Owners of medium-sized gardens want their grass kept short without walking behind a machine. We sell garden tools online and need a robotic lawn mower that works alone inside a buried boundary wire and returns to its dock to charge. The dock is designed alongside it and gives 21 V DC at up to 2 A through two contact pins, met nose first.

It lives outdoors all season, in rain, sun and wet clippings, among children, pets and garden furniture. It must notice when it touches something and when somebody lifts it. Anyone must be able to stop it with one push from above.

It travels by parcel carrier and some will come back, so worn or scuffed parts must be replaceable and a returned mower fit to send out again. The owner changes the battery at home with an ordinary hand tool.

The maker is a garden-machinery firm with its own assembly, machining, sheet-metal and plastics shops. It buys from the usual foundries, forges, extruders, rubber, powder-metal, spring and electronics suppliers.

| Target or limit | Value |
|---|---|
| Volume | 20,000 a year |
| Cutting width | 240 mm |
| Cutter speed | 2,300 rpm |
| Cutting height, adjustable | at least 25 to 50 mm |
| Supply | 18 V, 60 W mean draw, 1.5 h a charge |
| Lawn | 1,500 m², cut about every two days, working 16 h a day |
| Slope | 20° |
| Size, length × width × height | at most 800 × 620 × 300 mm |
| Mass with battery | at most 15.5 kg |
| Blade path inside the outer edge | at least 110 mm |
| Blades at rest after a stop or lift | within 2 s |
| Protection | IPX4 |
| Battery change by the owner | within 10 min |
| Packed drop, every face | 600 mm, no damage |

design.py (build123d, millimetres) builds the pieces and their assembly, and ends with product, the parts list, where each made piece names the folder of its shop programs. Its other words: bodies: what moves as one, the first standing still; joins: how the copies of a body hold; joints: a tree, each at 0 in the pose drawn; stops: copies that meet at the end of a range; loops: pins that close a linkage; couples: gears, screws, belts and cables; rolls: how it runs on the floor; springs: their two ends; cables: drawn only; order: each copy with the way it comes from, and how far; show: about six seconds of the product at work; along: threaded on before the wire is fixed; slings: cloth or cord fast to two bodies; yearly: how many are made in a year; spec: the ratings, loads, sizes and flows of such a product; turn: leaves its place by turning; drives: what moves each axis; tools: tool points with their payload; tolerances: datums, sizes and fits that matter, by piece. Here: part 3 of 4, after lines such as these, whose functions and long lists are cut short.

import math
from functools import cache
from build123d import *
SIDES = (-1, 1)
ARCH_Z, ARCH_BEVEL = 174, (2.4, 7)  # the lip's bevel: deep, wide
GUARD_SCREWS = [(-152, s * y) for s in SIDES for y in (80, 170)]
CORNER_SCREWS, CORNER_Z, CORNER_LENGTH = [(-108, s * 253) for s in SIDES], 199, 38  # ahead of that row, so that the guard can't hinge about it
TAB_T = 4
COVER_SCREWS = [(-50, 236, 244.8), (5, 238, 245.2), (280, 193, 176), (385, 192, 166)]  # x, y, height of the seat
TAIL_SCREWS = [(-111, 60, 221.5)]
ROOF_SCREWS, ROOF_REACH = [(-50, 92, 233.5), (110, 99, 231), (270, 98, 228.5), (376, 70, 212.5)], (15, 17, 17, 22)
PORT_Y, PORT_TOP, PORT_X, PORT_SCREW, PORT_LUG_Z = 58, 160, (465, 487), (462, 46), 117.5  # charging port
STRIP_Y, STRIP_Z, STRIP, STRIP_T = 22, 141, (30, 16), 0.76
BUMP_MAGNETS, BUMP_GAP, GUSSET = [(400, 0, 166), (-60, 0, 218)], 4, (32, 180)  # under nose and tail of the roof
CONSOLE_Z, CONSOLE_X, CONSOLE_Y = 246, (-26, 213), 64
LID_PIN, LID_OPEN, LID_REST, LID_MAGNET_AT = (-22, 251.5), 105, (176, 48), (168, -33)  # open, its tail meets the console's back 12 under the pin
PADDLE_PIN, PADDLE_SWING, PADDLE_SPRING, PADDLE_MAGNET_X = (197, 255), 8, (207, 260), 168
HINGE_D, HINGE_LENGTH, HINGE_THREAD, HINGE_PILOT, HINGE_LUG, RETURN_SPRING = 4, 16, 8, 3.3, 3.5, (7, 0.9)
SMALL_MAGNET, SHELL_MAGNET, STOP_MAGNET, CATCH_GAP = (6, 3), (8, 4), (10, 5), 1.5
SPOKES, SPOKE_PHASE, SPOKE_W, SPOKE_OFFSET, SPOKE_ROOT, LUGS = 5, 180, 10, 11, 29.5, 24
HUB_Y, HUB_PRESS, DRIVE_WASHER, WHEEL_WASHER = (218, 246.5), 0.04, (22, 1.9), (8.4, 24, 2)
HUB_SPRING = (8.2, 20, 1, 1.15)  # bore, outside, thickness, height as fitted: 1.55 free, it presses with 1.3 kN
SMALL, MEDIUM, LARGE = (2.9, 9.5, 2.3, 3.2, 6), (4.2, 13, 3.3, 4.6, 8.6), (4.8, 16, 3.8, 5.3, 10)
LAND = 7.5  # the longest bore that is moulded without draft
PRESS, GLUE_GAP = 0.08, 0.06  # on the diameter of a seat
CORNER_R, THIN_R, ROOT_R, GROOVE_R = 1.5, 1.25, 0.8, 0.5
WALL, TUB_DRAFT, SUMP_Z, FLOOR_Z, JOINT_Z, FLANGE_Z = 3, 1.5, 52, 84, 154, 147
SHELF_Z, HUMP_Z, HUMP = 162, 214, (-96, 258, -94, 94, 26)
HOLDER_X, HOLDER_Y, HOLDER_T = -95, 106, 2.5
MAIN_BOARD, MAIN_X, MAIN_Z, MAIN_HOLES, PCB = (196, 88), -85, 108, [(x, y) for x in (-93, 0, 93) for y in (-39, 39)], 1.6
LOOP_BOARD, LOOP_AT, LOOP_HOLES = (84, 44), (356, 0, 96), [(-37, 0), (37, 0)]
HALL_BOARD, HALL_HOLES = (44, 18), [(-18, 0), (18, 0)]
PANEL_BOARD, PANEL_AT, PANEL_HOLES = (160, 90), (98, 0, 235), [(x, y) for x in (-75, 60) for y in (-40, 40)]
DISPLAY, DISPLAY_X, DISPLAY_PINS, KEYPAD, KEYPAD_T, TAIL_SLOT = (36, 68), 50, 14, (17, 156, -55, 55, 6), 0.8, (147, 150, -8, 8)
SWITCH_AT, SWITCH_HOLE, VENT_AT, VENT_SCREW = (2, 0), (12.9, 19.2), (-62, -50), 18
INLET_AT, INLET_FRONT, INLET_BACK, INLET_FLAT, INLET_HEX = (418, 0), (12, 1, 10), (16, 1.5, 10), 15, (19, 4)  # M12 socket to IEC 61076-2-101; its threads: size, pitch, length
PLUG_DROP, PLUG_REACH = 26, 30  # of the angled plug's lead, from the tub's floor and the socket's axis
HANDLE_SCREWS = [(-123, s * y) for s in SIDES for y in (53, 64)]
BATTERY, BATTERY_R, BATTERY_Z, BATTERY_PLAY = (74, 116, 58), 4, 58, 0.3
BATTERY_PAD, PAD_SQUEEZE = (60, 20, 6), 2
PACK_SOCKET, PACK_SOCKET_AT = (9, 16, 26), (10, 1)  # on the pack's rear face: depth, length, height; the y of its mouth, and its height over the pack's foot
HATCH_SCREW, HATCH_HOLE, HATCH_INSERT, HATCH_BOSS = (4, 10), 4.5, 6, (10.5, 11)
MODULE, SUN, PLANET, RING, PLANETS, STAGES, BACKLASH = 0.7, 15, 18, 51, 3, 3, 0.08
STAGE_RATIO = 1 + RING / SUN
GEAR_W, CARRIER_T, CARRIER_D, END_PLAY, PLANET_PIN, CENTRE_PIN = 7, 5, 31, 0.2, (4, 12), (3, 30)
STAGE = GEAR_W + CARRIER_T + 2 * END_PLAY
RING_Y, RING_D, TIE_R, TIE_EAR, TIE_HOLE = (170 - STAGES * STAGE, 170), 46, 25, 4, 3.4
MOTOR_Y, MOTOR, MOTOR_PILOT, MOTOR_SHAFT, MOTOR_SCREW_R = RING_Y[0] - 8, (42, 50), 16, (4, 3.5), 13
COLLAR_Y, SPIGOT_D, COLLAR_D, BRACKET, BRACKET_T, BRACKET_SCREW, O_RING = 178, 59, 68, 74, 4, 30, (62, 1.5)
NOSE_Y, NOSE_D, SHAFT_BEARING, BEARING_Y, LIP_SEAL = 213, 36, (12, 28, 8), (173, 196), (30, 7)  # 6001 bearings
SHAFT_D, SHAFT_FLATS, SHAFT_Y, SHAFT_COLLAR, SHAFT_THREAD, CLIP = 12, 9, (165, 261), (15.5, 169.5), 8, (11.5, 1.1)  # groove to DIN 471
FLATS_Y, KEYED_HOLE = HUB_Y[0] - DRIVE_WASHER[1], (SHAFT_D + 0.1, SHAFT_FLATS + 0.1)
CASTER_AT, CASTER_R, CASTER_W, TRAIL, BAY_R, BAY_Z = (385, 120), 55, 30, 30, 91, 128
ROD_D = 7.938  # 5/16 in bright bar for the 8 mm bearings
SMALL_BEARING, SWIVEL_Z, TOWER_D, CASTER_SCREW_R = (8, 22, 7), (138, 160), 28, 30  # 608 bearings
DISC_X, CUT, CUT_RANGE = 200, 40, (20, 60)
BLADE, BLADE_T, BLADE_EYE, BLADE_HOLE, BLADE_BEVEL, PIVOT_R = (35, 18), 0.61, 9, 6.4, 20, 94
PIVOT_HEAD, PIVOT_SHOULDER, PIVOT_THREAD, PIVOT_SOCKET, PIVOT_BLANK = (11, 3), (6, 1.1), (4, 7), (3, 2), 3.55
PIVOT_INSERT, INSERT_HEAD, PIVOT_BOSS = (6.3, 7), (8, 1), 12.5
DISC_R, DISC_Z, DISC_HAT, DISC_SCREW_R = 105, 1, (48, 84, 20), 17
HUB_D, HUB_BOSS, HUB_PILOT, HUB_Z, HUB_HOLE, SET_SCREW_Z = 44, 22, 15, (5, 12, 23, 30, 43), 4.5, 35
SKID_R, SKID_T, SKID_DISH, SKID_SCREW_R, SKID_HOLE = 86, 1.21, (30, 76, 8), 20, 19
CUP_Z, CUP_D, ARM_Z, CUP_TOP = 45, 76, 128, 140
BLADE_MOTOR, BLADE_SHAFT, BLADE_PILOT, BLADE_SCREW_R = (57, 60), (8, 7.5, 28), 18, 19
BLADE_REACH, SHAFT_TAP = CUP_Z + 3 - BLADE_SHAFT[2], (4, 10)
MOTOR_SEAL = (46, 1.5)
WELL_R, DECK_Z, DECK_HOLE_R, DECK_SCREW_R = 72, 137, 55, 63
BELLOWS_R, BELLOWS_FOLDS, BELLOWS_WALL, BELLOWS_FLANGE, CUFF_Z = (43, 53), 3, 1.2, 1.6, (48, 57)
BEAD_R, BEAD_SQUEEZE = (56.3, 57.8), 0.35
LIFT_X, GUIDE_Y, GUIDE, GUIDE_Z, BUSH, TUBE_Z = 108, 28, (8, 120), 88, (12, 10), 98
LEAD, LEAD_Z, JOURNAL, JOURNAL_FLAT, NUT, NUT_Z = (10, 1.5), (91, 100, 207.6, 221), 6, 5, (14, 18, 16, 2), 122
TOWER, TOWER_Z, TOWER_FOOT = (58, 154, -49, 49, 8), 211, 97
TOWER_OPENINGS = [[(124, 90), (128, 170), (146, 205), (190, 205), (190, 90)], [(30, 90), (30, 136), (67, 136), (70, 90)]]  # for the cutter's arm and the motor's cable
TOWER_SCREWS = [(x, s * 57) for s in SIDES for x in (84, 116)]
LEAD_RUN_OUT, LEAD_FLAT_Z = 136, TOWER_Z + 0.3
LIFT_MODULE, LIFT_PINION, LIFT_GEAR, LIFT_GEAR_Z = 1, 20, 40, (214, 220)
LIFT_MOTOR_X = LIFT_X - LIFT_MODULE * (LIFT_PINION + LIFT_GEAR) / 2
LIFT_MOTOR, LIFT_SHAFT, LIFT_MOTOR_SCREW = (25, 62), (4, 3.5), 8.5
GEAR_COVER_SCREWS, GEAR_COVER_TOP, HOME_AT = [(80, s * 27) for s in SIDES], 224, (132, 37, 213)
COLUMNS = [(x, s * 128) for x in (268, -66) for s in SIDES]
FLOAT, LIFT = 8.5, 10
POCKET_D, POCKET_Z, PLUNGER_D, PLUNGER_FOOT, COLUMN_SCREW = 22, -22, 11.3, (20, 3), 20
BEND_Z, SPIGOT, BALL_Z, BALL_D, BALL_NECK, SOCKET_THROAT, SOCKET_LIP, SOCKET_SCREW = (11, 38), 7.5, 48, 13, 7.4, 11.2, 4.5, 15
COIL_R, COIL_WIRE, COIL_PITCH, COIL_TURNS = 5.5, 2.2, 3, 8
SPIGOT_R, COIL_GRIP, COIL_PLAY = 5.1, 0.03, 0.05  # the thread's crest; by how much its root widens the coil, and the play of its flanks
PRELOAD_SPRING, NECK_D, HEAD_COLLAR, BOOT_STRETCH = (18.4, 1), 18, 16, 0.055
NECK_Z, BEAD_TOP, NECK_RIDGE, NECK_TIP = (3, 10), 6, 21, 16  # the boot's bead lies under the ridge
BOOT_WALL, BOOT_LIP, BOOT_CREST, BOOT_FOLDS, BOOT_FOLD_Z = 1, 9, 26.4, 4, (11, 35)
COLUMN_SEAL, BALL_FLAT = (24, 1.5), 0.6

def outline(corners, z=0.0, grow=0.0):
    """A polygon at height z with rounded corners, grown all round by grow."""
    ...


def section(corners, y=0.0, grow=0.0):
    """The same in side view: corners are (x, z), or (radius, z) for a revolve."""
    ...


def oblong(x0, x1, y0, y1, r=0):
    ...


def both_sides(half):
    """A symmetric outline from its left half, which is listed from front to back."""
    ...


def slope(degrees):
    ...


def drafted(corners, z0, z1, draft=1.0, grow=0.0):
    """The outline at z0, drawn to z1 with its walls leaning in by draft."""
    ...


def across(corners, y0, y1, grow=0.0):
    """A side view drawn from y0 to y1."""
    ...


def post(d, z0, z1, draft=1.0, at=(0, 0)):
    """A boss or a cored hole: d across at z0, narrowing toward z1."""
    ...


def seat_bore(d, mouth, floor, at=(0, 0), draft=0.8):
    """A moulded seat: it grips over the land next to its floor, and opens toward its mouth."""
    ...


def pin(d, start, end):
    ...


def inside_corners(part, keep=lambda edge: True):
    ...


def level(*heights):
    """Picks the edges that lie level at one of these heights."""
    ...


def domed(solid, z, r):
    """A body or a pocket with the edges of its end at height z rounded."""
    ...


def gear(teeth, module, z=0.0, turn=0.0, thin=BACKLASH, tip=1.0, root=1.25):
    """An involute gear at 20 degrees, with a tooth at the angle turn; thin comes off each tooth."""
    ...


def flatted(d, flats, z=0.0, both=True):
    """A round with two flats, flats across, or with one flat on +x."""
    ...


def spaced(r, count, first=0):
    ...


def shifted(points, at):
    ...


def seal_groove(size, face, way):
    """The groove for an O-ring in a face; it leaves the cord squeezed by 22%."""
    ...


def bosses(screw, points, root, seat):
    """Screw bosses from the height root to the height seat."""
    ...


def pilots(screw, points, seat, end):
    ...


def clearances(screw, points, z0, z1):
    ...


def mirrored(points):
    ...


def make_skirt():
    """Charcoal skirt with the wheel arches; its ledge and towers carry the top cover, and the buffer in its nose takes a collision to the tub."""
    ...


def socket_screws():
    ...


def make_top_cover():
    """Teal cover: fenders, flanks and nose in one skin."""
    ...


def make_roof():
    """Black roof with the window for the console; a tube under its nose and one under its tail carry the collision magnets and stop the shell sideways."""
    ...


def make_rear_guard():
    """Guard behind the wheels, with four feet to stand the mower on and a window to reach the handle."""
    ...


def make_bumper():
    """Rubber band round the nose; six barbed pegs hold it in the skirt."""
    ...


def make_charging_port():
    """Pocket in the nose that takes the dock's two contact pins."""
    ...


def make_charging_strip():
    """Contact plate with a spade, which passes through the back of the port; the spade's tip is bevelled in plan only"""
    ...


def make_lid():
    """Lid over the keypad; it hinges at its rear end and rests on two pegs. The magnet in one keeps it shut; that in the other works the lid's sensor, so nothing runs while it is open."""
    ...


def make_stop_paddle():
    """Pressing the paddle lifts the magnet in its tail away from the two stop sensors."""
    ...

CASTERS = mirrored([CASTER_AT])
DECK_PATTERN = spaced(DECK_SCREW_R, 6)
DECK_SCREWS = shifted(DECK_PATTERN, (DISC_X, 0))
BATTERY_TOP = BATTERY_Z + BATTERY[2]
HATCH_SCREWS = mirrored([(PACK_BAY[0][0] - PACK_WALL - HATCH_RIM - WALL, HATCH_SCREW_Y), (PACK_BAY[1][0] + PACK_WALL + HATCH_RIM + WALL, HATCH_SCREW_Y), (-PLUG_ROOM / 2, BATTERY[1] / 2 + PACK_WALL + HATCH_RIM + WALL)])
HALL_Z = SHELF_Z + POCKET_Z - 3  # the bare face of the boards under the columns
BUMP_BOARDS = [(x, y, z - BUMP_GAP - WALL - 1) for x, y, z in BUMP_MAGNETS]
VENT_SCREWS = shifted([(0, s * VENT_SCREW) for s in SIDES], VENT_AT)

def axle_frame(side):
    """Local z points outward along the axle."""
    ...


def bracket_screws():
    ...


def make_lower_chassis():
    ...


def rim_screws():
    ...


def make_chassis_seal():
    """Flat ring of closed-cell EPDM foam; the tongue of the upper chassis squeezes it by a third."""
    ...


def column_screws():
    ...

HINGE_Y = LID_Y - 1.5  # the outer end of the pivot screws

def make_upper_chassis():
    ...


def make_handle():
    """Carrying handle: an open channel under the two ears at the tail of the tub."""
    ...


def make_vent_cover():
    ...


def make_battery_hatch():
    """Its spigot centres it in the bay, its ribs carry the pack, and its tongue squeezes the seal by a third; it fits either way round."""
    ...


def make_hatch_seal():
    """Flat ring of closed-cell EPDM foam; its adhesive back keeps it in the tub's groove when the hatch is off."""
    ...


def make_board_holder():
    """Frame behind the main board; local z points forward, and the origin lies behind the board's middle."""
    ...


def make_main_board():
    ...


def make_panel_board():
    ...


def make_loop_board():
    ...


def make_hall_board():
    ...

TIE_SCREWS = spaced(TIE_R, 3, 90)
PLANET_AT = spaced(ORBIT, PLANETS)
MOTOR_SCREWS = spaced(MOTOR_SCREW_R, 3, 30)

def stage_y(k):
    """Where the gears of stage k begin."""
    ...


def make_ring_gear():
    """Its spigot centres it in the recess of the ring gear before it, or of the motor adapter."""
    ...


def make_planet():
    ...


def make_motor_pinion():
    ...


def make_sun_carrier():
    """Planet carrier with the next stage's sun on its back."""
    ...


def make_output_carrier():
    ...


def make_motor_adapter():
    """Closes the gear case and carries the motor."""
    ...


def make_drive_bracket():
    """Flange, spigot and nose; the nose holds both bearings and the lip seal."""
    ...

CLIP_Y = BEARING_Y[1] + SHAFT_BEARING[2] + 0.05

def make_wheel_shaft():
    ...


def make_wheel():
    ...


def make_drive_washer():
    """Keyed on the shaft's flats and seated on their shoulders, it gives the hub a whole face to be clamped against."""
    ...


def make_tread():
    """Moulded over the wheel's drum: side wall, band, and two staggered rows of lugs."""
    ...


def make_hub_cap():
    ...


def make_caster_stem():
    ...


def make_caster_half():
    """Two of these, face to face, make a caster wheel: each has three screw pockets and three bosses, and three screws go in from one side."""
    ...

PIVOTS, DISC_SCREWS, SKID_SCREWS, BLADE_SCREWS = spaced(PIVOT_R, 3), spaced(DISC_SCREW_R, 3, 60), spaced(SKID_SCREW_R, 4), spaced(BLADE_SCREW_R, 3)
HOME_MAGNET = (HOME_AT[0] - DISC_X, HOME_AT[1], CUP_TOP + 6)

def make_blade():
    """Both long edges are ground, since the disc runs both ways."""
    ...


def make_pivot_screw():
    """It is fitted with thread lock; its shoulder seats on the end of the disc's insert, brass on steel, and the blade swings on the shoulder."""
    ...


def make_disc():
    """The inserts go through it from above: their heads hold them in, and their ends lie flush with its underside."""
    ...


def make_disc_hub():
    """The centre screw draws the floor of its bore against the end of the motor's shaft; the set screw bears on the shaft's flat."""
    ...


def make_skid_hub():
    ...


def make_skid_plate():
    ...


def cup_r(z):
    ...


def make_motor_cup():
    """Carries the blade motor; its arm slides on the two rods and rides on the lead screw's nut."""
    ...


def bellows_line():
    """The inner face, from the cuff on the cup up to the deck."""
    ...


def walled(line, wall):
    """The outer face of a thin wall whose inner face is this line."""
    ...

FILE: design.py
@cache
def make_bellows():
    deck = DECK_Z - CUT
    line = [*bellows_line(), (BELLOWS_R[1], deck + BELLOWS_FLANGE)]
    with BuildPart() as bellows:
        revolve(section([*line, *walled(line, BELLOWS_WALL)[::-1]]), Axis.Z)
        revolve(section(oblong(BELLOWS_R[1] + 0.5, WELL_R - 3, deck, deck + BELLOWS_FLANGE)), Axis.Z)
        with Locations(*DECK_PATTERN):
            Hole(3.8)
    return bellows.part


@cache
def make_bellows_ring():
    """Its bead squeezes the bellows' flange on the deck, inside the screws; its feet limit the squeeze."""
    low, inner, outer, (bead_in, bead_out) = BELLOWS_FLANGE, BELLOWS_R[0] + 2, WELL_R - 2, BEAD_R
    with BuildPart() as clamp:
        revolve(section([(inner, low), (bead_in, low), (bead_in + 0.1, low - BEAD_SQUEEZE), (bead_out - 0.1, low - BEAD_SQUEEZE), (bead_out, low), (outer, low), (outer - 0.15, low + 6.5),
                         (outer - 2.2, low + 6.5), (outer - 2.3, low + 3), (inner + 2.5, low + 3), (inner + 2.4, low + 6.5), (inner + 0.15, low + 6.5)]), Axis.Z)
        add([post(7.4, low, 0, 1, p) for p in DECK_PATTERN])
        add(clearances(MEDIUM, DECK_PATTERN, 0, low + 3), mode=Mode.SUBTRACT)
    return clamp.part


# ---- Cutting height
def tower_body(wall=0.0):
    return domed(drafted(oblong(*TOWER), TOWER_Z - wall, TOWER_FOOT - bool(wall), -0.8, -wall), TOWER_Z - wall, CORNER_R if wall else 4)


@cache
def make_height_tower():
    """Stands over the rods and the lead screw, and carries the height motor, the gear cover and the home sensor."""
    under, guides, home = TOWER_Z - WALL, mirrored([(LIFT_X, GUIDE_Y)]), shifted(HALL_HOLES, HOME_AT)
    r = (GUIDE[0] + 0.05) / 2
    slot = oblong(LIFT_X - r, LIFT_X + r, GUIDE_Y - r - 0.3, GUIDE_Y + r + 0.3, r - 0.1)
    with BuildPart() as tower:
        add([tower_body(), *[drafted(oblong(77, 122.5, *sorted((s * (TOWER[3] - 6), s * 64)), 4), TOWER_FOOT, TOWER_FOOT + WALL) for s in SIDES]])
        fillet(inside_corners(tower.part), CORNER_R)
        add(tower_body(WALL), mode=Mode.SUBTRACT)
        add([across(opening, -70, 70) for opening in TOWER_OPENINGS], mode=Mode.SUBTRACT)
        add([post(14, under + 1, CUT_RANGE[1] + CUP_TOP, 1, p) for p in guides] + bosses(SMALL, GEAR_COVER_SCREWS, under + 1, TOWER_Z - 9.5))
        fillet(inside_corners(tower.part, level(under)), ROOT_R)
        add(bosses(SMALL, home, under + 1, HOME_AT[2]) + bosses(SMALL, home, under + 1, HOME_AT[2] - 10))
        add([*seat_bore(GUIDE[0] + 0.05, CUT_RANGE[1] + CUP_TOP, under, guides[0]), drafted(slot, under, CUT_RANGE[1] + CUP_TOP, -0.6)], mode=Mode.SUBTRACT)
        add(pilots(SMALL, GEAR_COVER_SCREWS, TOWER_Z, TOWER_Z - 8) + pilots(SMALL, home, HOME_AT[2], HOME_AT[2] - 8.7), mode=Mode.SUBTRACT)
        add([post(JOURNAL + 0.2, under, TOWER_Z, 0, (LIFT_X, 0)), post(7.2, under, TOWER_Z, 0, (LIFT_MOTOR_X, 0)), *[post(3.4, under, TOWER_Z, 0, (LIFT_MOTOR_X, s * LIFT_MOTOR_SCREW)) for s in SIDES]], mode=Mode.SUBTRACT)
        add(clearances(MEDIUM, TOWER_SCREWS, TOWER_FOOT, TOWER_FOOT + WALL), mode=Mode.SUBTRACT)
    return tower.part


def lead_profile():
    foot, low, high, top = LEAD_Z
    r, j = LEAD[0] / 2, JOURNAL / 2
    return [(j - 0.4, foot), (j, foot + 0.4), (j, low), (r - 0.5, low), (r, low + 0.5), (r, high - 1), (r - 1, high), (j, high), (j, top - 0.4), (j - 0.4, top)]


@cache
def make_lead_screw():
    """M10 x 1.5: with a lead angle of 3 degrees it holds the cutter by itself."""
    with BuildPart() as screw:
        revolve(section([(0, LEAD_Z[0]), *lead_profile(), (0, LEAD_Z[-1])]), Axis.Z)
        add(across(oblong(JOURNAL_FLAT - JOURNAL / 2, JOURNAL, LEAD_FLAT_Z, LEAD_Z[-1]), -JOURNAL, JOURNAL), mode=Mode.SUBTRACT)
    return screw.part


def nut_profile():
    d, flange, long, thick = NUT
    return [(flange / 2, 0), (flange / 2, thick), (d / 2 + 0.04, thick), (d / 2 + 0.04, long - 0.5), (d / 2 - 0.46, long)]


@cache
def make_lead_nut():
    """Knurled, and pressed into the cutter's arm."""
    with BuildPart() as nut:
        revolve(section([(LEAD[0] / 2, 0), *nut_profile(), (LEAD[0] / 2, NUT[2])]), Axis.Z)
    return nut.part


def lift_wheel(teeth, hub, bore, turn):
    low, high = LIFT_GEAR_Z
    with BuildPart() as wheel:
        extrude(gear(teeth, LIFT_MODULE, low, turn, 0.12), high - low, dir=(0, 0, 1))
        add(post(hub, low, LEAD_FLAT_Z))
        add([post(LIFT_MODULE * (teeth - 2.5) - 4, high, low + 2.5) - post(hub, high, low + 2.5, -1), post(bore[0] + 0.6, high, LEAD_FLAT_Z + LAND)], mode=Mode.SUBTRACT)
        extrude(flatted(*bore, TOWER_Z, both=False), high - TOWER_Z, dir=(0, 0, 1), mode=Mode.SUBTRACT)
    return wheel.part


@cache
def make_height_gear():
    return lift_wheel(LIFT_GEAR, 12, (JOURNAL - PRESS, JOURNAL_FLAT - PRESS), 180 / LIFT_GEAR)


@cache
def make_height_pinion():
    return lift_wheel(LIFT_PINION, 8.6, [size - PRESS for size in LIFT_SHAFT], 0)


GEAR_COVER = both_sides([(LIFT_X + 25.5, 25.5, 25), (LIFT_X - 12, 25.5, 20), (LIFT_MOTOR_X - 16, 14, 12)])


@cache
def make_gear_cover():
    with BuildPart() as cover:
        add([domed(drafted(GEAR_COVER, TOWER_Z, GEAR_COVER_TOP), GEAR_COVER_TOP, 3), *[drafted(oblong(x - 5, x + 5, *sorted((y / 2, y + math.copysign(5, y))), 4), TOWER_Z, TOWER_Z + 2.5) for x, y in GEAR_COVER_SCREWS]])
        fillet(inside_corners(cover.part, level(TOWER_Z + 2.5)), 1)
        add([domed(drafted(GEAR_COVER, TOWER_Z, GEAR_COVER_TOP - 2, 1, -2), GEAR_COVER_TOP - 2, 1), *clearances(SMALL, GEAR_COVER_SCREWS, TOWER_Z, TOWER_Z + 2.5)], mode=Mode.SUBTRACT)
    return cover.part


# ---- Columns; the origin lies on the chassis' shelf
COIL_Z = (sum(BEND_Z) - COIL_TURNS * COIL_PITCH) / 2  # where the wire begins, on +y


def turns(r, wire, first, count):
    """Single turns of a round section along the spring's helix."""
    with BuildPart() as turn:
        with BuildLine():
            Helix(COIL_PITCH, COIL_PITCH, r)
        with BuildSketch(Plane.XZ), Locations((r, 0)):
            Circle(wire / 2)
        sweep(is_frenet=True)
    return [Pos(0, 0, COIL_Z + k * COIL_PITCH) * Rot(0, 0, 90) * turn.part for k in range(first, first + count)]


def spring_thread(first):
    """The round thread onto which an end of the spring is screwed, two turns deep; the coil grips its root."""
    return turns(COIL_R + COIL_GRIP + COIL_PLAY, COIL_WIRE + 2 * COIL_PLAY, first, 3)


def plunger_r(z):
    return PLUNGER_D / 2 - (z - POCKET_Z - PLUNGER_FOOT[1]) * slope(0.55)

@cache
def make_plunger():
    """Rises with the shell and takes its magnet away from the sensor under the pocket."""
    foot, top, pocket = POCKET_Z + PLUNGER_FOOT[1], BEND_Z[0] + SPIGOT, (SMALL_MAGNET[0] + GLUE_GAP) / 2
    with BuildPart() as plunger:
        revolve(section([(pocket, POCKET_Z), (PLUNGER_FOOT[0] / 2, POCKET_Z), (PLUNGER_FOOT[0] / 2 - 0.1, foot), (plunger_r(foot), foot), (plunger_r(BEND_Z[0]), BEND_Z[0]), (SPIGOT_R, BEND_Z[0]), (SPIGOT_R, top - 0.5), (SPIGOT_R - 0.5, top),
                         (0, top), (0, top - 2.5), (2.2, top - 2.5), (2.6, foot), (pocket, foot)]), Axis.Z)
        for groove in spring_thread(0):
            add(groove, mode=Mode.SUBTRACT)
    return plunger.part


@cache
def make_column_cap():
    stop, (flange, top), neck, ridge = POCKET_Z + PLUNGER_FOOT[1] + LIFT, NECK_Z, NECK_D / 2, NECK_RIDGE / 2
    with BuildPart() as cap:
        extrude(outline(oblong(-16, 16, -COLUMN_SCREW - 5, COLUMN_SCREW + 5, 12)), flange, taper=1)
        revolve(section([(0, flange), (neck, flange), (neck, BEAD_TOP), (ridge, BEAD_TOP + 0.1), (ridge, BEAD_TOP + 1), (NECK_TIP / 2, top), (0, top)]), Axis.Z)
        add(post(15.4, 0, stop))
        add([post(2 * plunger_r(stop - LIFT) + 0.15, stop, top, 0.55), seal_groove(COLUMN_SEAL, 0, 1), *clearances(SMALL, [(0, s * COLUMN_SCREW) for s in SIDES], 0, flange)], mode=Mode.SUBTRACT)
    return cap.part


@cache
def make_column_head():
    low, collar, r = BEND_Z[1] - SPIGOT, BEND_Z[1], BALL_D / 2
    with BuildPart() as head:
        revolve(section([(0, low), (SPIGOT_R - 0.5, low), (SPIGOT_R, low + 0.5), (SPIGOT_R, collar), (HEAD_COLLAR / 2, collar), (HEAD_COLLAR / 2 - 0.1, collar + 2), (BALL_NECK / 2, collar + 2.3), (BALL_NECK / 2, BALL_Z), (0, BALL_Z)]), Axis.Z)
        for groove in spring_thread(COIL_TURNS - 3):
            add(groove, mode=Mode.SUBTRACT)
        with Locations((0, 0, BALL_Z)):
            Sphere(r)
        split(bisect_by=Plane.XY.offset(BALL_Z + r - BALL_FLAT), keep=Keep.BOTTOM)
        add(post(4.8, low, BALL_Z + 2.5, 0.6), mode=Mode.SUBTRACT)
    return head.part


@cache
def make_column_socket():
    """Snaps over the ball, and lets go at 60 to 110 N; the origin is the ball's centre."""
    r, throat = BALL_D / 2 + 0.05, SOCKET_THROAT / 2
    waist = -math.sqrt(r * r - throat * throat)
    with BuildPart() as socket:
        extrude(outline(oblong(-SOCKET_SCREW - 5.5, SOCKET_SCREW + 5.5, -9.5, 9.5, 7)), -3, taper=1)
        revolve(section([(0, -SOCKET_LIP), (r + 1.5, -SOCKET_LIP), (r + 2.6, -3), (r + 2.6, -1), (r + 2.3, r + 2.2, r + 1), (0, r + 2.2)]), Axis.Z)
        Sphere(r, mode=Mode.SUBTRACT)
        add([post(SOCKET_THROAT + 2 * (SOCKET_LIP + waist) * slope(30), -SOCKET_LIP, waist + 0.5, 30), *clearances(MEDIUM, [(s * SOCKET_SCREW, 0) for s in SIDES], -3, 0)], mode=Mode.SUBTRACT)
    return socket.part


def boot_line(out):
    """The wall as moulded, from the bead to the lip: its middle, or a face that lies out from it."""
    valley, cuff = ((d / (1 + BOOT_STRETCH) + BOOT_WALL) / 2 + out for d in (NECK_D, HEAD_COLLAR))
    crest, step, lip = BOOT_CREST / 2 + out, (BOOT_FOLD_Z[1] - BOOT_FOLD_Z[0]) / BOOT_FOLDS / 2, BEND_Z[1] + 2 + BOOT_WALL / 2 + out
    line = [(crest, NECK_Z[0])]
    for k in range(2 * BOOT_FOLDS + 1):
        way = (-1) ** k
        z = BOOT_FOLD_Z[0] + k * step + way * out
        line += [(crest, z, step / 2 + out), (valley if k < 2 * BOOT_FOLDS else cuff, z, step / 2 - out)][::way]
    return [*line, (cuff, lip, BOOT_WALL / 2 + out), (BOOT_LIP / 2, lip)]


@cache
def make_column_boot():
    """Bead and cuff are stretched over their seats; the bead hooks under the cap's ridge, the lip over the head's collar."""
    with BuildPart() as boot:
        revolve(section([*boot_line(-BOOT_WALL / 2), *boot_line(BOOT_WALL / 2)[::-1]]), Axis.Z)
        revolve(section(oblong(NECK_D / 2 / (1 + BOOT_STRETCH), BOOT_CREST / 2, NECK_Z[0], BEAD_TOP)), Axis.Z)
    return boot.part


def coil(outer, wire, length):
    """The room that the coils take as fitted"""
    with BuildPart() as spring:
        revolve(section(oblong(outer / 2 - wire, outer / 2, 0, length)), Axis.Z)
    return spring.part


@cache
def make_bending_spring():
    """Open wound from end to end; four turns are free between the threads of plunger and head."""
    with BuildPart() as spring:
        with BuildLine() as path:
            add(Rot(0, 0, 90) * Edge.make_helix(COIL_PITCH, COIL_TURNS * COIL_PITCH, COIL_R, (0, 0, COIL_Z)))
        with BuildSketch(Plane.YZ), Locations((COIL_R, COIL_Z)):
            Circle(COIL_WIRE / 2)
        sweep(path=path.line, is_frenet=True)
    return spring.part


@cache
def make_preload_spring():
    return coil(*PRELOAD_SPRING, -POCKET_Z - PLUNGER_FOOT[1])


@cache
def make_paddle_spring():
    return coil(*RETURN_SPRING, PADDLE_SPRING[1] - CONSOLE_Z)


# ---- Bought parts: outsides only, without knurls, balls and windings
def round_part(*corners):
    with BuildPart() as part:
        revolve(section(list(corners)), Axis.Z)
    return part.part


@cache
def sleeve(bore, outside, length):
    return round_part(*oblong(bore / 2, outside / 2, 0, length))


@cache
def dowel(d, length):
    edge = min(d / 10, 0.4)
    return round_part((0, 0), (d / 2 - edge, 0), (d / 2, edge), (d / 2, length - edge), (d / 2 - edge, length), (0, length))


@cache
def pan_screw(d, length, head, high, point):
    with BuildPart() as screw:
        revolve(section([(0, -length), (0.1 * d if point else 0.38 * d, -length), (d / 2, (0.8 if point else 0.12) * d - length), (d / 2, 0), (head / 2, 0), (head / 2, 0.5 * high), (0.32 * head, high), (0, high)]), Axis.Z)
        extrude(outline(spaced(0.36 * d, 6), high), -0.55 * high, mode=Mode.SUBTRACT)
    return screw.part


def tapping(screw):
    return pan_screw(*screw[:2], 1.9 * screw[0], 0.83 * screw[0], True)


@cache
def cap_screw(d, length):
    with BuildPart() as screw:
        revolve(section([(0, -length), (0.38 * d, -length), (d / 2, 0.12 * d - length), (d / 2, 0), (0.75 * d + 0.5, 0), (0.75 * d + 0.5, d), (0, d)]), Axis.Z)
        extrude(outline(spaced(0.48 * d, 6), d), -0.55 * d, mode=Mode.SUBTRACT)
    return screw.part


@cache
def set_screw(d, length):
    with BuildPart() as screw:
        revolve(section([(0, -length), (0.38 * d, -length), (d / 2, 0.12 * d - length), (d / 2, 0), (0, 0)]), Axis.Z)
        extrude(outline(spaced(0.29 * d, 6)), -0.6 * d, mode=Mode.SUBTRACT)
    return screw.part


@cache
def button_screw(d, length):
    with BuildPart() as screw:
        revolve(section([(0, -length), (0.38 * d, -length), (d / 2, 0.12 * d - length), (d / 2, 0), (0.95 * d, 0), (0.95 * d, 0.08 * d), (0.86 * d, 0.22 * d), (0.39 * d, 0.55 * d), (0, 0.55 * d)]), Axis.Z)
        extrude(outline(spaced(0.36 * d, 6), 0.55 * d), -0.35 * d, mode=Mode.SUBTRACT)
    return screw.part


@cache
def make_hinge_screw():
    """Slotted and headless: a plain shank for the flap, then the thread."""
    with BuildPart() as screw:
        add(dowel(HINGE_D, HINGE_LENGTH))
        extrude(outline(oblong(-HINGE_D, HINGE_D, -0.3, 0.3)), 1.2, mode=Mode.SUBTRACT)
    return screw.part


@cache
def insert(d, length):
    return round_part(*oblong(d / 2, d / 2 + 0.5, -length, 0))


@cache
def make_disc_insert():
    (d, long), (head, high), r = PIVOT_INSERT, INSERT_HEAD, PIVOT_THREAD[0] / 2
    return round_part((r, 0), (d / 2 - 0.1, 0), (d / 2, 0.3), (d / 2, long), (head / 2, long), (head / 2, long + high), (r, long + high))


@cache
def make_hub_spring():
    bore, outside, thick, high = HUB_SPRING
    return round_part((bore / 2, high - thick), (outside / 2 - 0.5, 0), (outside / 2, 0), (outside / 2, thick), (bore / 2 + 0.5, high), (bore / 2, high))


@cache
def make_wheel_nut():
    with BuildPart() as nut:
        extrude(outline(spaced(7.5, 6)), 6.8)
        add(post(12.2, 6.8, 9.2, 20))
        Hole(SHAFT_THREAD / 2)
    return nut.part


@cache
def bearing_rings(size):
    bore, outside, width = size
    split_d = bore + 0.32 * (outside - bore)
    return sleeve(bore, split_d, width), sleeve(split_d + 0.6, outside, width)


@cache
def o_ring(size):
    bore, cord = size
    with BuildPart() as seal:
        Torus((bore + cord) / 2, cord / 2)
    return seal.part


@cache
def make_lip_seal():
    r, outside, wide = SHAFT_D / 2, LIP_SEAL[0] / 2 + 0.15, LIP_SEAL[1]
    return round_part((r, 0.5), (r + 2, 0.5), (r + 2.5, wide - 2), (outside - 2, wide - 2), (outside - 2, 0), (outside, 0), (outside, wide), (r + 1, wide), (r, 2.5))


@cache
def make_circlip():
    with BuildPart() as clip:
        add(sleeve(CLIP[0], 15.4, 1))
        extrude(outline([(0, 0), (9, -2), (9, 2)]), 1, mode=Mode.SUBTRACT)
    return clip.part


@cache
def make_push_on_washer():
    return round_part((ROD_D / 2, 0), (6, 0), (7.5, 0.6), (7.5, 1), (6, 0.5), (ROD_D / 2, 1.3))


@cache
def make_stem_collar():
    with BuildPart() as collar:
        revolve(section([(4, -8), (8, -8), (8, -0.5), (6, -0.5), (6, 0), (4, 0)]), Axis.Z)
        add(pin(4, (0, 0, -4.2), (9, 0, -4.2)), mode=Mode.SUBTRACT)
    return collar.part


def motor_case(d, length, pilot, shaft, screws, thread):
    """A brushless motor's stator and case; its face is z = 0 and its shaft points to +z."""
    with BuildPart() as case:
        revolve(section([(0, -length), (d / 2 - 3, -length), (d / 2, 3 - length), (d / 2, 0), (pilot / 2, 0), (pilot / 2, 2), (shaft / 2 + 0.03, 2), (shaft / 2 + 0.03, -8), (0.29 * d, -8), (0.29 * d, 10 - length), (shaft / 2 + 0.03, 10 - length), (shaft / 2 + 0.03, 3 - length), (0, 3 - length)]), Axis.Z)
        add([post(thread, 0, -6.5, 0, p) for p in screws], mode=Mode.SUBTRACT)
    return case.part


def motor_rotor(d, length, shaft, flat, reach, tip=0.3, tap=None):
    with BuildPart() as rotor:
        revolve(section([(0, 3.2 - length), (shaft / 2, 3.2 - length), (shaft / 2, 10.1 - length), (0.29 * d - 0.5, 10.1 - length), (0.29 * d - 0.5, -8.1), (shaft / 2, -8.1), (shaft / 2, reach - tip), (shaft / 2 - tip, reach), (0, reach)]), Axis.Z)
        add(across(oblong(flat - shaft / 2, shaft, 6, reach), -shaft, shaft), mode=Mode.SUBTRACT)
        if tap:
            add(post(tap[0], reach, reach - tap[1], 0), mode=Mode.SUBTRACT)
    return rotor.part


@cache
def make_wheel_motor():
    return motor_case(*MOTOR, MOTOR_PILOT, MOTOR_SHAFT[0], MOTOR_SCREWS, 3)


@cache
def make_wheel_rotor():
    return motor_rotor(*MOTOR, *MOTOR_SHAFT, stage_y(0) + GEAR_W - 0.2 - MOTOR_Y)


@cache
def make_blade_motor():
    return motor_case(*BLADE_MOTOR, BLADE_PILOT, BLADE_SHAFT[0], BLADE_SCREWS, 4)


@cache
def make_blade_rotor():
    return motor_rotor(*BLADE_MOTOR, *BLADE_SHAFT[:2], BLADE_REACH, 0.6, SHAFT_TAP)


@cache
def make_height_motor():
    (d, length), r = LIFT_MOTOR, LIFT_SHAFT[0] / 2 + 0.03
    with BuildPart() as motor:
        revolve(section([(0, -length), (d / 2 - 2, -length), (d / 2 - 2, 9 - length), (d / 2 - 0.3, 9 - length), (d / 2 - 0.3, -21), (d / 2, -21), (d / 2, 0), (3.5, 0), (3.5, 2.5), (r, 2.5), (r, -12), (4.1, -12), (4.1, -15), (0, -15)]), Axis.Z)
        add([post(3, 0, -6.5, 0, (0, s * LIFT_MOTOR_SCREW)) for s in SIDES], mode=Mode.SUBTRACT)
    return motor.part


@cache
def make_height_motor_shaft():
    (d, flat), reach = LIFT_SHAFT, LIFT_GEAR_Z[1] - TOWER_Z + WALL
    with BuildPart() as shaft:
        revolve(section([(0, -14.9), (4, -14.9), (4, -12.1), (d / 2, -12.1), (d / 2, reach), (0, reach)]), Axis.Z)
        add(across(oblong(flat - d / 2, d, WALL + 0.3, reach), -d, d), mode=Mode.SUBTRACT)
    return shaft.part


@cache
def make_cuff_clamp():
    """The closed band without its ear"""
    r = cup_r(CUFF_Z[0] + 4) + BELLOWS_WALL
    return round_part(*oblong(r - 0.2, r + 0.6, CUFF_Z[0] + 2, CUFF_Z[0] + 7))


@cache
def make_battery():
    """The block on its rear face holds the sockets for an XT60 plug and the thermistor's plug, and gives a finger a hold to draw it out."""
    (long, wide, high), (deep, length, tall), (mouth, foot) = BATTERY, PACK_SOCKET, PACK_SOCKET_AT
    with BuildPart() as pack:
        extrude(outline(oblong(-long / 2, long / 2, -wide / 2, wide / 2, BATTERY_R)), high)
        fillet(pack.faces().sort_by(Axis.Z)[-1].edges(), 3)
        extrude(outline(oblong(-long / 2 - deep, 1 - long / 2, mouth, mouth + length, 1), foot), tall)
    return pack.part


@cache
def make_battery_pad():
    long, wide, thick = BATTERY_PAD
    with BuildPart() as pad:
        extrude(outline(oblong(-long / 2, long / 2, -wide / 2, wide / 2, 2)), thick)
    return pad.part


@cache
def make_display():
    with BuildPart() as display:
        extrude(outline(oblong(-DISPLAY[0] / 2, DISPLAY[0] / 2, -DISPLAY[1] / 2, DISPLAY[1] / 2, 0.5)), CONSOLE_Z - 0.3 - PANEL_AT[2])
        extrude(outline(oblong(DISPLAY_PINS - 2, DISPLAY_PINS + 2, -12, 12)), 2, mode=Mode.SUBTRACT)
    return display.part


@cache
def make_keypad():
    """Membrane keypad with a clear pane over the display."""
    with BuildPart() as keypad:
        extrude(outline(oblong(*KEYPAD)), KEYPAD_T)
        add([drafted(oblong(x - 6, x + 6, y - 7, y + 7, 3), KEYPAD_T, KEYPAD_T + 0.7, 30) for x in (86, 103, 120, 137) for y in (-40, -20, 0, 20, 40)])
        add(drafted(oblong(DISPLAY_X - DISPLAY[0] / 2, DISPLAY_X + DISPLAY[0] / 2, -DISPLAY[1] / 2, DISPLAY[1] / 2, 2), KEYPAD_T, 0.3, 30), mode=Mode.SUBTRACT)
    return keypad.part


@cache
def make_main_switch():
    with BuildPart() as switch:
        extrude(outline(oblong(-9.5, 9.5, -6.35, 6.35)), -11)
        extrude(outline(oblong(-10.5, 10.5, -7.5, 7.5)), 2)
        add([across([(s * 9, -WALL), (s * 10.1, -WALL), (s * 9, -WALL - 5)], -3, 3) for s in SIDES])
        add([across([(-8, 2), (8.3, 2), (8.3, 5.1), (-8, 2.4)], -5, 5), *[across(oblong(x - 0.4, x + 0.4, -17.1, -11), -2.4, 2.4) for x in (-3.5, 3.5)]])
    return switch.part


@cache
def make_charge_socket():
    """Its flange seals under the tub's floor, and the flat on its rear thread points its key, and so the plug, forward."""
    (front, _, reach), (rear, _, long), (flats, thick) = INLET_FRONT, INLET_BACK, INLET_HEX
    with BuildPart() as socket:
        extrude(outline(spaced(flats / math.sqrt(3), 6)), -thick)
        extrude(flatted(rear, INLET_FLAT, both=False), long, dir=(0, 0, 1))
        add(post(front, -thick, -thick - reach, 0))
        add(post(front - 3.7, -thick - reach, -thick - 1, 0), mode=Mode.SUBTRACT)
    return socket.part


@cache
def make_socket_nut():
    with BuildPart() as nut:
        extrude(outline(spaced(INLET_HEX[0] / math.sqrt(3), 6)), 3)
        Hole(INLET_BACK[0] / 2)
    return nut.part


@cache
def make_charge_plug():
    """Coupling nut and moulded body in one"""
    (d, _, reach), mouth = INLET_FRONT, -INLET_HEX[1] - 2
    floor = -INLET_HEX[1] - reach
    with BuildPart() as plug:
        add([post(d + 3, mouth, floor - 3, 0), post(d, floor - 3, -PLUG_DROP - 6, 0), pin(d - 2, (0, 0, -PLUG_DROP), (PLUG_REACH, 0, -PLUG_DROP))])
        add(post(d, mouth, floor, 0), mode=Mode.SUBTRACT)
        add(post(d - 4, floor, floor + 7, 0))
    return plug.part


# ---- Places
HERE = Location()
AXLES = [axle_frame(s) for s in SIDES]
WHEELS = [axle * Rot(0, 0, SPOKE_PHASE) for axle in AXLES]
CUTTER = Pos(DISC_X, 0, CUT)
SWIVELS = [Pos(*at) for at in CASTERS]
ROLLERS = [swivel * Pos(-TRAIL, 0, CASTER_R) * Rot(90, 0, 0) for swivel in SWIVELS]
FLIP = Rot(180, 0, 0)
HALVES = [roller * turn for roller in ROLLERS for turn in (HERE, FLIP)]
POSTS = [Pos(*at, SHELF_Z) for at in COLUMNS]
HOLDER = Plane.YZ.location * Pos(0, MAIN_Z, HOLDER_X)
STRIPS = [Plane.YZ.location * Pos(s * STRIP_Y, STRIP_Z, PORT_X[0] + 2.5) * Rot(0, 0, 90 - 90 * s) for s in SIDES]
BLADES = [CUTTER * Rot(0, 0, 120 * k) * Pos(PIVOT_R, 0) for k in range(3)]
HALL_PLACES = [*[Pos(*at, HALL_Z) * FLIP for at in COLUMNS], *[Pos(*at) * Rot(0, 0, turn) * FLIP for at, turn in zip(BUMP_BOARDS, (90, -90))], Pos(*HOME_AT)]
INLET = Pos(*INLET_AT, FLOOR_Z)
PANEL = Pos(*PANEL_AT) * FLIP
LIFT_MOTOR_AT = Pos(LIFT_MOTOR_X, 0, TOWER_Z - WALL)


def down(points, z=None):
    """Places for screws that are driven from above."""
    return [Pos(p[0], p[1], p[2] if z is None else z) for p in points]


def up(points, z=None):
    return [place * FLIP for place in down(points, z)]


def hinge_screws(at):
    return [Pos(at[0], s * HINGE_Y, at[1]) * Rot(90 * s, 0, 0) for s in SIDES]


if __name__ == "__main__":
    small, medium, large = tapping(SMALL), tapping(MEDIUM), tapping(LARGE)
    shaft_inner, shaft_outer = bearing_rings(SHAFT_BEARING)
    small_inner, small_outer = bearing_rings(SMALL_BEARING)
    assembly = Compound(children=[
        HERE * make_lower_chassis(),  # Lower chassis-1
        HERE * make_upper_chassis(),  # Upper chassis-1
        HERE * make_chassis_seal(),  # Chassis seal-1
        *[at * large for at in down(rim_screws(), JOINT_Z + WALL)],  # Chassis screw
        HERE * make_handle(),  # Handle-1
        *[at * medium for at in up(HANDLE_SCREWS, FLANGE_Z - WALL)],  # Handle screw
        Pos(*VENT_AT, HUMP_Z) * dowel(16, 0.9),  # Vent membrane-1
        Pos(*VENT_AT, HUMP_Z) * make_vent_cover(),  # Vent cover-1
        *[at * small for at in down(VENT_SCREWS, HUMP_Z + 2.5)],  # Vent screw
        INLET * make_charge_socket(),  # Charge socket-1
        INLET * Pos(0, 0, WALL) * make_socket_nut(),  # Socket nut-1
        INLET * make_charge_plug(),  # Charge plug-1

        Pos(0, 0, BATTERY_Z) * make_battery(),  # Battery-1
        Pos(0, 0, BATTERY_TOP) * make_battery_pad(),  # Battery pad-1
        HERE * make_battery_hatch(),  # Battery hatch-1
        HERE * make_hatch_seal(),  # Hatch seal-1
        *[at * insert(HATCH_SCREW[0], HATCH_INSERT) for at in up(HATCH_SCREWS, SUMP_Z)],  # Hatch insert
        *[at * button_screw(*HATCH_SCREW) for at in up(HATCH_SCREWS, SUMP_Z - WALL)],  # Hatch screw
        HOLDER * make_board_holder(),  # Board holder-1
        HOLDER * Pos(0, 0, MAIN_X - HOLDER_X) * make_main_board(),  # Main board-1
        *[HOLDER * at * small for at in down(MAIN_HOLES, MAIN_X - HOLDER_X + PCB)],  # Main board screw
        Pos(*LOOP_AT) * make_loop_board(),  # Loop board-1
        *[Pos(*LOOP_AT) * at * small for at in down(LOOP_HOLES, PCB)],  # Loop board screw
        *[place * make_hall_board() for place in HALL_PLACES],  # Hall board
        *[place * at * small for place in HALL_PLACES for at in down(HALL_HOLES, PCB)],  # Hall board screw
        PANEL * make_panel_board(),  # Panel board-1
        *[PANEL * at * small for at in down(PANEL_HOLES, PCB)],  # Panel board screw
        Pos(DISPLAY_X, 0, PANEL_AT[2]) * make_display(),  # Display-1
        Pos(0, 0, CONSOLE_Z) * make_keypad(),  # Keypad-1
        Pos(*SWITCH_AT, CONSOLE_Z) * Rot(0, 0, 90) * make_main_switch(),  # Main switch-1
        HERE * make_lid(),  # Lid-1
        HERE * make_stop_paddle(),  # Stop paddle-1
        *[at * make_hinge_screw() for at in hinge_screws(LID_PIN) + hinge_screws(PADDLE_PIN)],  # Hinge screw
        *[Pos(*LID_REST, z) * dowel(*SMALL_MAGNET) for z in (CONSOLE_Z, CONSOLE_Z - CATCH_GAP - SMALL_MAGNET[1])],  # Catch magnet
        Pos(PADDLE_SPRING[0], 0, CONSOLE_Z) * make_paddle_spring(),  # Paddle spring-1
        Pos(PADDLE_MAGNET_X, 0, CONSOLE_Z) * dowel(*STOP_MAGNET),  # Stop magnet-1
        Pos(*LID_MAGNET_AT, CONSOLE_Z) * dowel(*STOP_MAGNET),  # Lid magnet-1

        *[axle * make_drive_bracket() for axle in AXLES],  # Drive bracket
        *[axle * Pos(0, 0, COLLAR_Y + 0.39 * O_RING[1]) * o_ring(O_RING) for axle in AXLES],  # Bracket seal
        *[axle * at * large for axle in AXLES for at in down(bracket_screws(), COLLAR_Y + BRACKET_T)],  # Bracket screw
        *[axle * at * insert(3, 6) for axle in AXLES for at in up(TIE_SCREWS, RING_Y[1])],  # Bracket insert
        *[axle * Pos(0, 0, y) * shaft_outer for axle in AXLES for y in BEARING_Y],  # Shaft bearing outer
        *[axle * Pos(0, 0, y) * shaft_inner for axle in AXLES for y in BEARING_Y],  # Shaft bearing inner
        *[axle * Pos(0, 0, NOSE_Y - LIP_SEAL[1]) * make_lip_seal() for axle in AXLES],  # Lip seal
        *[wheel * make_wheel_shaft() for wheel in WHEELS],  # Wheel shaft
        *[axle * Pos(0, 0, CLIP_Y + 0.05) * make_circlip() for axle in AXLES],  # Circlip
        *[wheel * Pos(0, 0, SHAFT_Y[0] + 8.8 - CENTRE_PIN[1]) * dowel(*CENTRE_PIN) for wheel in WHEELS],  # Centre pin
        *[axle * Pos(0, 0, SHAFT_Y[0]) * make_output_carrier() for axle in AXLES],  # Output carrier
        *[axle * Pos(0, 0, stage_y(k) + GEAR_W + END_PLAY) * make_sun_carrier() for axle in AXLES for k in range(STAGES - 1)],  # Sun carrier
        *[axle * Pos(*p, stage_y(k) + STAGE - END_PLAY - PLANET_PIN[1]) * dowel(*PLANET_PIN) for axle in AXLES for k in range(STAGES) for p in PLANET_AT],  # Planet pin
        *[axle * Pos(*p, stage_y(k)) * Rot(0, 0, 180 / PLANET) * make_planet() for axle in AXLES for k in range(STAGES) for p in PLANET_AT],  # Planet
        *[axle * Pos(0, 0, RING_Y[0] + k * STAGE) * make_ring_gear() for axle in AXLES for k in range(STAGES)],  # Ring gear
        *[axle * make_motor_adapter() for axle in AXLES],  # Motor adapter
        *[axle * at * cap_screw(3, 45) for axle in AXLES for at in up(TIE_SCREWS, RING_Y[0] - 3)],  # Tie screw
        *[axle * Pos(0, 0, MOTOR_Y) * make_wheel_motor() for axle in AXLES],  # Wheel motor
        *[axle * Pos(0, 0, MOTOR_Y) * make_wheel_rotor() for axle in AXLES],  # Wheel rotor
        *[axle * at * cap_screw(3, 8) for axle in AXLES for at in down(MOTOR_SCREWS, MOTOR_Y + 3)],  # Wheel motor screw
        *[axle * Pos(0, 0, stage_y(0)) * make_motor_pinion() for axle in AXLES],  # Motor pinion
        *[wheel * make_wheel() for wheel in WHEELS],  # Wheel
        *[wheel * make_tread() for wheel in WHEELS],  # Tread
        *[wheel * Pos(0, 0, FLATS_Y) * make_drive_washer() for wheel in WHEELS],  # Drive washer
        *[wheel * Pos(0, 0, HUB_Y[1]) * sleeve(*WHEEL_WASHER) for wheel in WHEELS],  # Wheel washer
        *[wheel * Pos(0, 0, HUB_Y[1] + WHEEL_WASHER[2]) * make_hub_spring() for wheel in WHEELS],  # Hub spring washer
        *[wheel * Pos(0, 0, HUB_Y[1] + WHEEL_WASHER[2] + HUB_SPRING[3]) * make_wheel_nut() for wheel in WHEELS],  # Wheel nut
        *[wheel * make_hub_cap() for wheel in WHEELS],  # Hub cap

        *[swivel * make_caster_stem() for swivel in SWIVELS],  # Caster stem
        *[swivel * Pos(0, 0, z) * small_outer for swivel in SWIVELS for z in SWIVEL_Z],  # Swivel bearing outer
        *[swivel * Pos(0, 0, z) * small_inner for swivel in SWIVELS for z in SWIVEL_Z],  # Swivel bearing inner
        *[swivel * Pos(0, 0, SWIVEL_Z[0]) * make_stem_collar() for swivel in SWIVELS],  # Stem collar
        *[swivel * Pos(ROD_D / 2 + 5, 0, SWIVEL_Z[0] - 4.2) * Rot(0, 90, 0) * set_screw(4, 5) for swivel in SWIVELS],  # Collar set screw
        *[swivel * Pos(0, 0, SWIVEL_Z[0] + SMALL_BEARING[2]) * sleeve(8.2, 12, SWIVEL_Z[1] - SWIVEL_Z[0] - SMALL_BEARING[2]) for swivel in SWIVELS],  # Swivel spacer
        *[swivel * Pos(0, 0, SWIVEL_Z[1] + SMALL_BEARING[2]) * make_push_on_washer() for swivel in SWIVELS],  # Stem clip
        *[half * make_caster_half() for half in HALVES],  # Caster half
        *[roller * at * small for roller in ROLLERS for at in down(spaced(CASTER_SCREW_R, 3, 30), 2.5)],  # Caster screw
        *[half * Pos(0, 0, CASTER_W / 2 - SMALL_BEARING[2]) * small_outer for half in HALVES],  # Caster bearing outer
        *[half * Pos(0, 0, CASTER_W / 2 - SMALL_BEARING[2]) * small_inner for half in HALVES],  # Caster bearing inner
        *[half * Pos(0, 0, CASTER_W / 2) * make_push_on_washer() for half in HALVES],  # Axle clip

        CUTTER * make_motor_cup(),  # Motor cup-1
        CUTTER * Pos(0, 0, CUP_Z + 3 - 0.39 * MOTOR_SEAL[1]) * o_ring(MOTOR_SEAL),  # Motor seal-1
        CUTTER * Pos(0, 0, CUP_Z + 3) * FLIP * make_blade_motor(),  # Blade motor-1
        CUTTER * Pos(0, 0, CUP_Z + 3) * FLIP * make_blade_rotor(),  # Blade rotor-1
        *[CUTTER * at * cap_screw(4, 8) for at in up(BLADE_SCREWS, CUP_Z)],  # Blade motor screw
        CUTTER * make_bellows(),  # Bellows-1
        CUTTER * make_cuff_clamp(),  # Cuff clamp-1
        Pos(DISC_X, 0, DECK_Z) * make_bellows_ring(),  # Bellows ring-1
        *[at * medium for at in down(DECK_SCREWS, DECK_Z + BELLOWS_FLANGE + 3)],  # Bellows screw
        CUTTER * make_disc_hub(),  # Disc hub-1
        CUTTER * Pos(BLADE_SHAFT[1] - BLADE_SHAFT[0] / 2 + 8, 0, SET_SCREW_Z) * Rot(0, 90, 0) * set_screw(5, 8),  # Hub set screw-1
        CUTTER * make_disc(),  # Disc-1
        *[CUTTER * at * button_screw(4, 10) for at in up(DISC_SCREWS, DISC_HAT[2])],  # Disc screw
        *[blade * Pos(0, 0, DISC_Z) * make_disc_insert() for blade in BLADES],  # Disc insert
        *[blade * make_blade() for blade in BLADES],  # Blade
        *[blade * Pos(0, 0, DISC_Z - PIVOT_SHOULDER[1]) * make_pivot_screw() for blade in BLADES],  # Pivot screw
        CUTTER * make_skid_hub(),  # Skid hub-1
        CUTTER * make_skid_plate(),  # Skid plate-1
        *[CUTTER * at * small for at in up(SKID_SCREWS, HUB_Z[0] - SKID_T)],  # Skid screw
        CUTTER * Pos(0, 0, HUB_Z[0]) * small_outer,  # Skid bearing outer-1
        CUTTER * Pos(0, 0, HUB_Z[0]) * small_inner,  # Skid bearing inner-1
        CUTTER * Pos(0, 0, HUB_Z[0] - 1) * sleeve(4.3, 12, 1),  # Skid washer-1
        CUTTER * Pos(0, 0, HUB_Z[0] - 1) * FLIP * cap_screw(SHAFT_TAP[0], 30),  # Skid centre screw-1

        *[at * dowel(*GUIDE) for at in down(mirrored([(LIFT_X, GUIDE_Y)]), GUIDE_Z)],  # Guide rod
        *[Pos(LIFT_X, s * GUIDE_Y, CUT + z) * sleeve(GUIDE[0] + 0.1, *BUSH) for s in SIDES for z in (TUBE_Z, CUP_TOP - BUSH[1])],  # Guide bush
        Pos(LIFT_X, 0, CUT + NUT_Z) * make_lead_nut(),  # Lead nut-1
        Pos(LIFT_X, 0) * make_lead_screw(),  # Lead screw-1
        CUTTER * Pos(*HOME_MAGNET) * FLIP * dowel(*SMALL_MAGNET),  # Home magnet-1
        HERE * make_height_tower(),  # Height tower-1
        *[at * medium for at in down(TOWER_SCREWS, TOWER_FOOT + WALL)],  # Tower screw
        LIFT_MOTOR_AT * make_height_motor(),  # Height motor-1

        LIFT_MOTOR_AT * make_height_motor_shaft(),  # Height motor shaft-1
        *[at * button_screw(3, 8) for at in down(mirrored([(LIFT_MOTOR_X, LIFT_MOTOR_SCREW)]), TOWER_Z)],  # Height motor screw
        Pos(LIFT_MOTOR_X, 0) * make_height_pinion(),  # Height pinion-1
        Pos(LIFT_X, 0) * make_height_gear(),  # Height gear-1
        HERE * make_gear_cover(),  # Gear cover-1
        *[at * small for at in down(GEAR_COVER_SCREWS, TOWER_Z + 2.5)],  # Gear cover screw

        *[at * make_plunger() for at in POSTS],  # Plunger
        *[at * Pos(0, 0, POCKET_Z) * dowel(*SMALL_MAGNET) for at in POSTS],  # Lift magnet
        *[at * Pos(0, 0, POCKET_Z + PLUNGER_FOOT[1]) * make_preload_spring() for at in POSTS],  # Preload spring
        *[at * make_column_cap() for at in POSTS],  # Column cap
        *[at * Pos(0, 0, 0.39 * COLUMN_SEAL[1]) * o_ring(COLUMN_SEAL) for at in POSTS],  # Column seal
        *[at * small for at in down(column_screws(), SHELF_Z + 3)],  # Column screw
        *[at * make_bending_spring() for at in POSTS],  # Bending spring
        *[at * make_column_head() for at in POSTS],  # Column head
        *[at * make_column_boot() for at in POSTS],  # Column boot

        HERE * make_skirt(),  # Skirt-1
        HERE * make_top_cover(),  # Top cover-1
        HERE * make_roof(),  # Roof-1
        HERE * make_rear_guard(),  # Rear guard-1
        HERE * make_bumper(),  # Bumper-1
        HERE * make_charging_port(),  # Charging port-1
        *[at * make_charging_strip() for at in STRIPS],  # Charging strip
        *[at * Pos(0, 0, STRIP_T) * small for at in STRIPS],  # Strip screw
        *[at * small for at in up(mirrored([PORT_SCREW]), PORT_LUG_Z)],  # Port screw
        *[at * medium for at in up([(x, y, z - TAB_T) for x, y, z in mirrored(COVER_SCREWS + TAIL_SCREWS)])],  # Cover screw
        *[at * medium for at in up(GUARD_SCREWS, ARCH_Z - 3.06)],  # Guard screw
        *[at * tapping((MEDIUM[0], CORNER_LENGTH)) for at in up(CORNER_SCREWS, ARCH_Z - 3.06)],  # Corner screw
        *[at * small for at in up([(x, y, z - 3.6) for x, y, z in mirrored(ROOF_SCREWS)])],  # Roof screw
        *[Pos(*at) * dowel(*SHELL_MAGNET) for at in BUMP_MAGNETS],  # Collision magnet
        *[at * Pos(0, 0, BALL_Z) * make_column_socket() for at in POSTS],  # Column socket
        *[at * medium for at in up(socket_screws(), SHELF_Z + BALL_Z - 3)],  # Socket screw
    ])


def some(name, count, first=1):
    return [f"{name}-{k}" for k in range(first, first + count)]


def share(name, count, n):
    """The copies that belong to unit n (from 1), of which each unit has count."""
    return some(name, count, (n - 1) * count + 1)


def made(name, material, finish, **more):
    return {name: {"folder": name.lower().replace(" ", "_"), "material": material, "finish": finish, **more}}


def bought(what, *names, **more):
    return {name: {"bought": what, **more} for name in names}


def tapped(d, pitch, points, z0, z1, male=False):
    return [{"male": male, "d": d, "pitch": pitch, "from": [*p, z0], "to": [*p, z1]} for p in points]


def put(copies, way=None, travel=40, **more):
    return {"put": [copies] if isinstance(copies, str) else copies, **({"from": way, "travel": travel} if way else {}), **more}


def group(name, *steps):
    return {"group": name, "steps": list(steps)}


def point(place, *p):
    return [round(v, 3) for v in (place * Pos(*p)).position]


ABOVE, BELOW, AHEAD, LEFT, RIGHT = [0, 0, 1], [0, 0, -1], [1, 0, 0], [0, 1, 0], [0, -1, 0]
HANDS = {1: "right", 2: "left"}
TEAL, CHARCOAL, BLACK, GREY, STAINLESS = "#00a0be plastic", "#3f464b plastic", "#1d2023 plastic", "#9aa5a8 plastic", "stainless steel"


def drive_bodies(n):
    hand = HANDS[n]
    pins = lambda k: share("Planet pin", PLANETS, STAGES * (n - 1) + k)
    return {f"{hand} wheel": [f"{name}-{n}" for name in ("Wheel", "Tread", "Hub cap", "Drive washer", "Wheel washer", "Hub spring washer", "Wheel nut", "Wheel shaft", "Circlip", "Centre pin", "Output carrier")] + share("Shaft bearing inner", 2, n) + pins(3),
            f"{hand} rotor": [f"Wheel rotor-{n}", f"Motor pinion-{n}"],
            **{f"{hand} carrier {k}": [f"Sun carrier-{2 * n - 2 + k}", *pins(k)] for k in (1, 2)},
            **{f"{hand} planet {k + 1}": [planet] for k, planet in enumerate(share("Planet", STAGES * PLANETS, n))},
            f"{hand} swivel": [f"Caster stem-{n}", f"Stem collar-{n}", f"Collar set screw-{n}", f"Swivel spacer-{n}", f"Stem clip-{n}", *share("Swivel bearing inner", 2, n), *share("Caster bearing inner", 2, n), *share("Axle clip", 2, n)],
            f"{hand} caster": [*share("Caster half", 2, n), *share("Caster screw", 3, n), *share("Caster bearing outer", 2, n)]}


def gear_train(n):
    """Bodies from the motor to the wheel, with the copy that carries each one's sun."""
    hand = HANDS[n]
    return [f"{hand} rotor", f"{hand} carrier 1", f"{hand} carrier 2", f"{hand} wheel"], [f"Motor pinion-{n}", *share("Sun carrier", 2, n)]


def hinge(name, on, at, axis, **more):
    return {"name": name, "type": "hinge", "on": on, "moves": name, "at": list(at), "axis": axis, **more}


def drive_joints(n):
    hand, axle, (train, _) = HANDS[n], AXLES[n - 1], gear_train(n)
    return [*[hinge(body, "chassis", point(axle, 0, 0, y), LEFT) for body, y in zip(train, (MOTOR_Y, stage_y(1), stage_y(2), COLLAR_Y))],
            *[hinge(f"{hand} planet {PLANETS * k + j + 1}", train[k + 1], point(axle, *p, stage_y(k) + GEAR_W / 2), LEFT) for k in range(STAGES) for j, p in enumerate(PLANET_AT)],
            hinge(f"{hand} swivel", "chassis", [*CASTERS[n - 1], FLANGE_Z], ABOVE),
            hinge(f"{hand} caster", f"{hand} swivel", point(ROLLERS[n - 1], 0, 0, 0), LEFT)]


def drive_couples(n):
    (train, suns), planets, couples = gear_train(n), share("Planet", STAGES * PLANETS, n), []
    for k in reversed(range(STAGES)):
        names = [f"{HANDS[n]} planet {PLANETS * k + j + 1}" for j in range(PLANETS)]
        couples += [{"follows": name, "drive": train[k + 1], "ratio": -RING / PLANET, "between": [planet, share("Ring gear", STAGES, n)[k]]} for name, planet in zip(names, planets[PLANETS * k:])]
        couples.append({"follows": train[k], "drive": names[0], "ratio": -STAGE_RATIO * PLANET / RING, "between": [suns[k], planets[PLANETS * k]]})
    return couples


def drive_steps(n):
    one, (out, inward) = (lambda name: f"{name}-{n}"), ((RIGHT, LEFT), (LEFT, RIGHT))[n - 1]
    bearings = list(zip(share("Shaft bearing outer", 2, n), share("Shaft bearing inner", 2, n)))
    carriers, stages = [*share("Sun carrier", 2, n), one("Output carrier")], []
    for k in reversed(range(STAGES)):
        unit = STAGES * (n - 1) + k + 1
        stages += [group(f"stage {unit}", put(carriers[k]), put(share("Planet pin", PLANETS, unit), inward, 12)), put(f"Ring gear-{unit}", inward, 35), put(f"@stage {unit}", inward, 45), put(share("Planet", PLANETS, unit), inward, 45)]
    return [group(f"motor {n}", put([one("Wheel motor"), one("Wheel rotor")]), put(one("Motor adapter"), out, 20), put(share("Wheel motor screw", 3, n), out, 15), put(one("Motor pinion"), out, 12)),
            # The first bearing is pressed against the shaft's collar on the bench; the second goes in by both rings at once, with the anvil under the shaft's end and the bracket's face
            group(f"shaft {n}", put(one("Wheel shaft")), put(list(bearings[0]), out, 95)),
            group(f"drive {n}", put(one("Drive bracket")), put(share("Bracket insert", 3, n), inward, 12), put(f"@shaft {n}", inward, 100), put(list(bearings[1]), out, 70),
                  put(one("Circlip"), out, 60), put(one("Lip seal"), out, 60), put(one("Centre pin"), inward, 15), *stages,
                  put(f"@motor {n}", inward, 20), put(share("Tie screw", 3, n), inward, 60), put(one("Bracket seal"), inward, 110)),
            put(f"@drive {n}", out, 120), put(share("Bracket screw", 4, n), out, 20)]
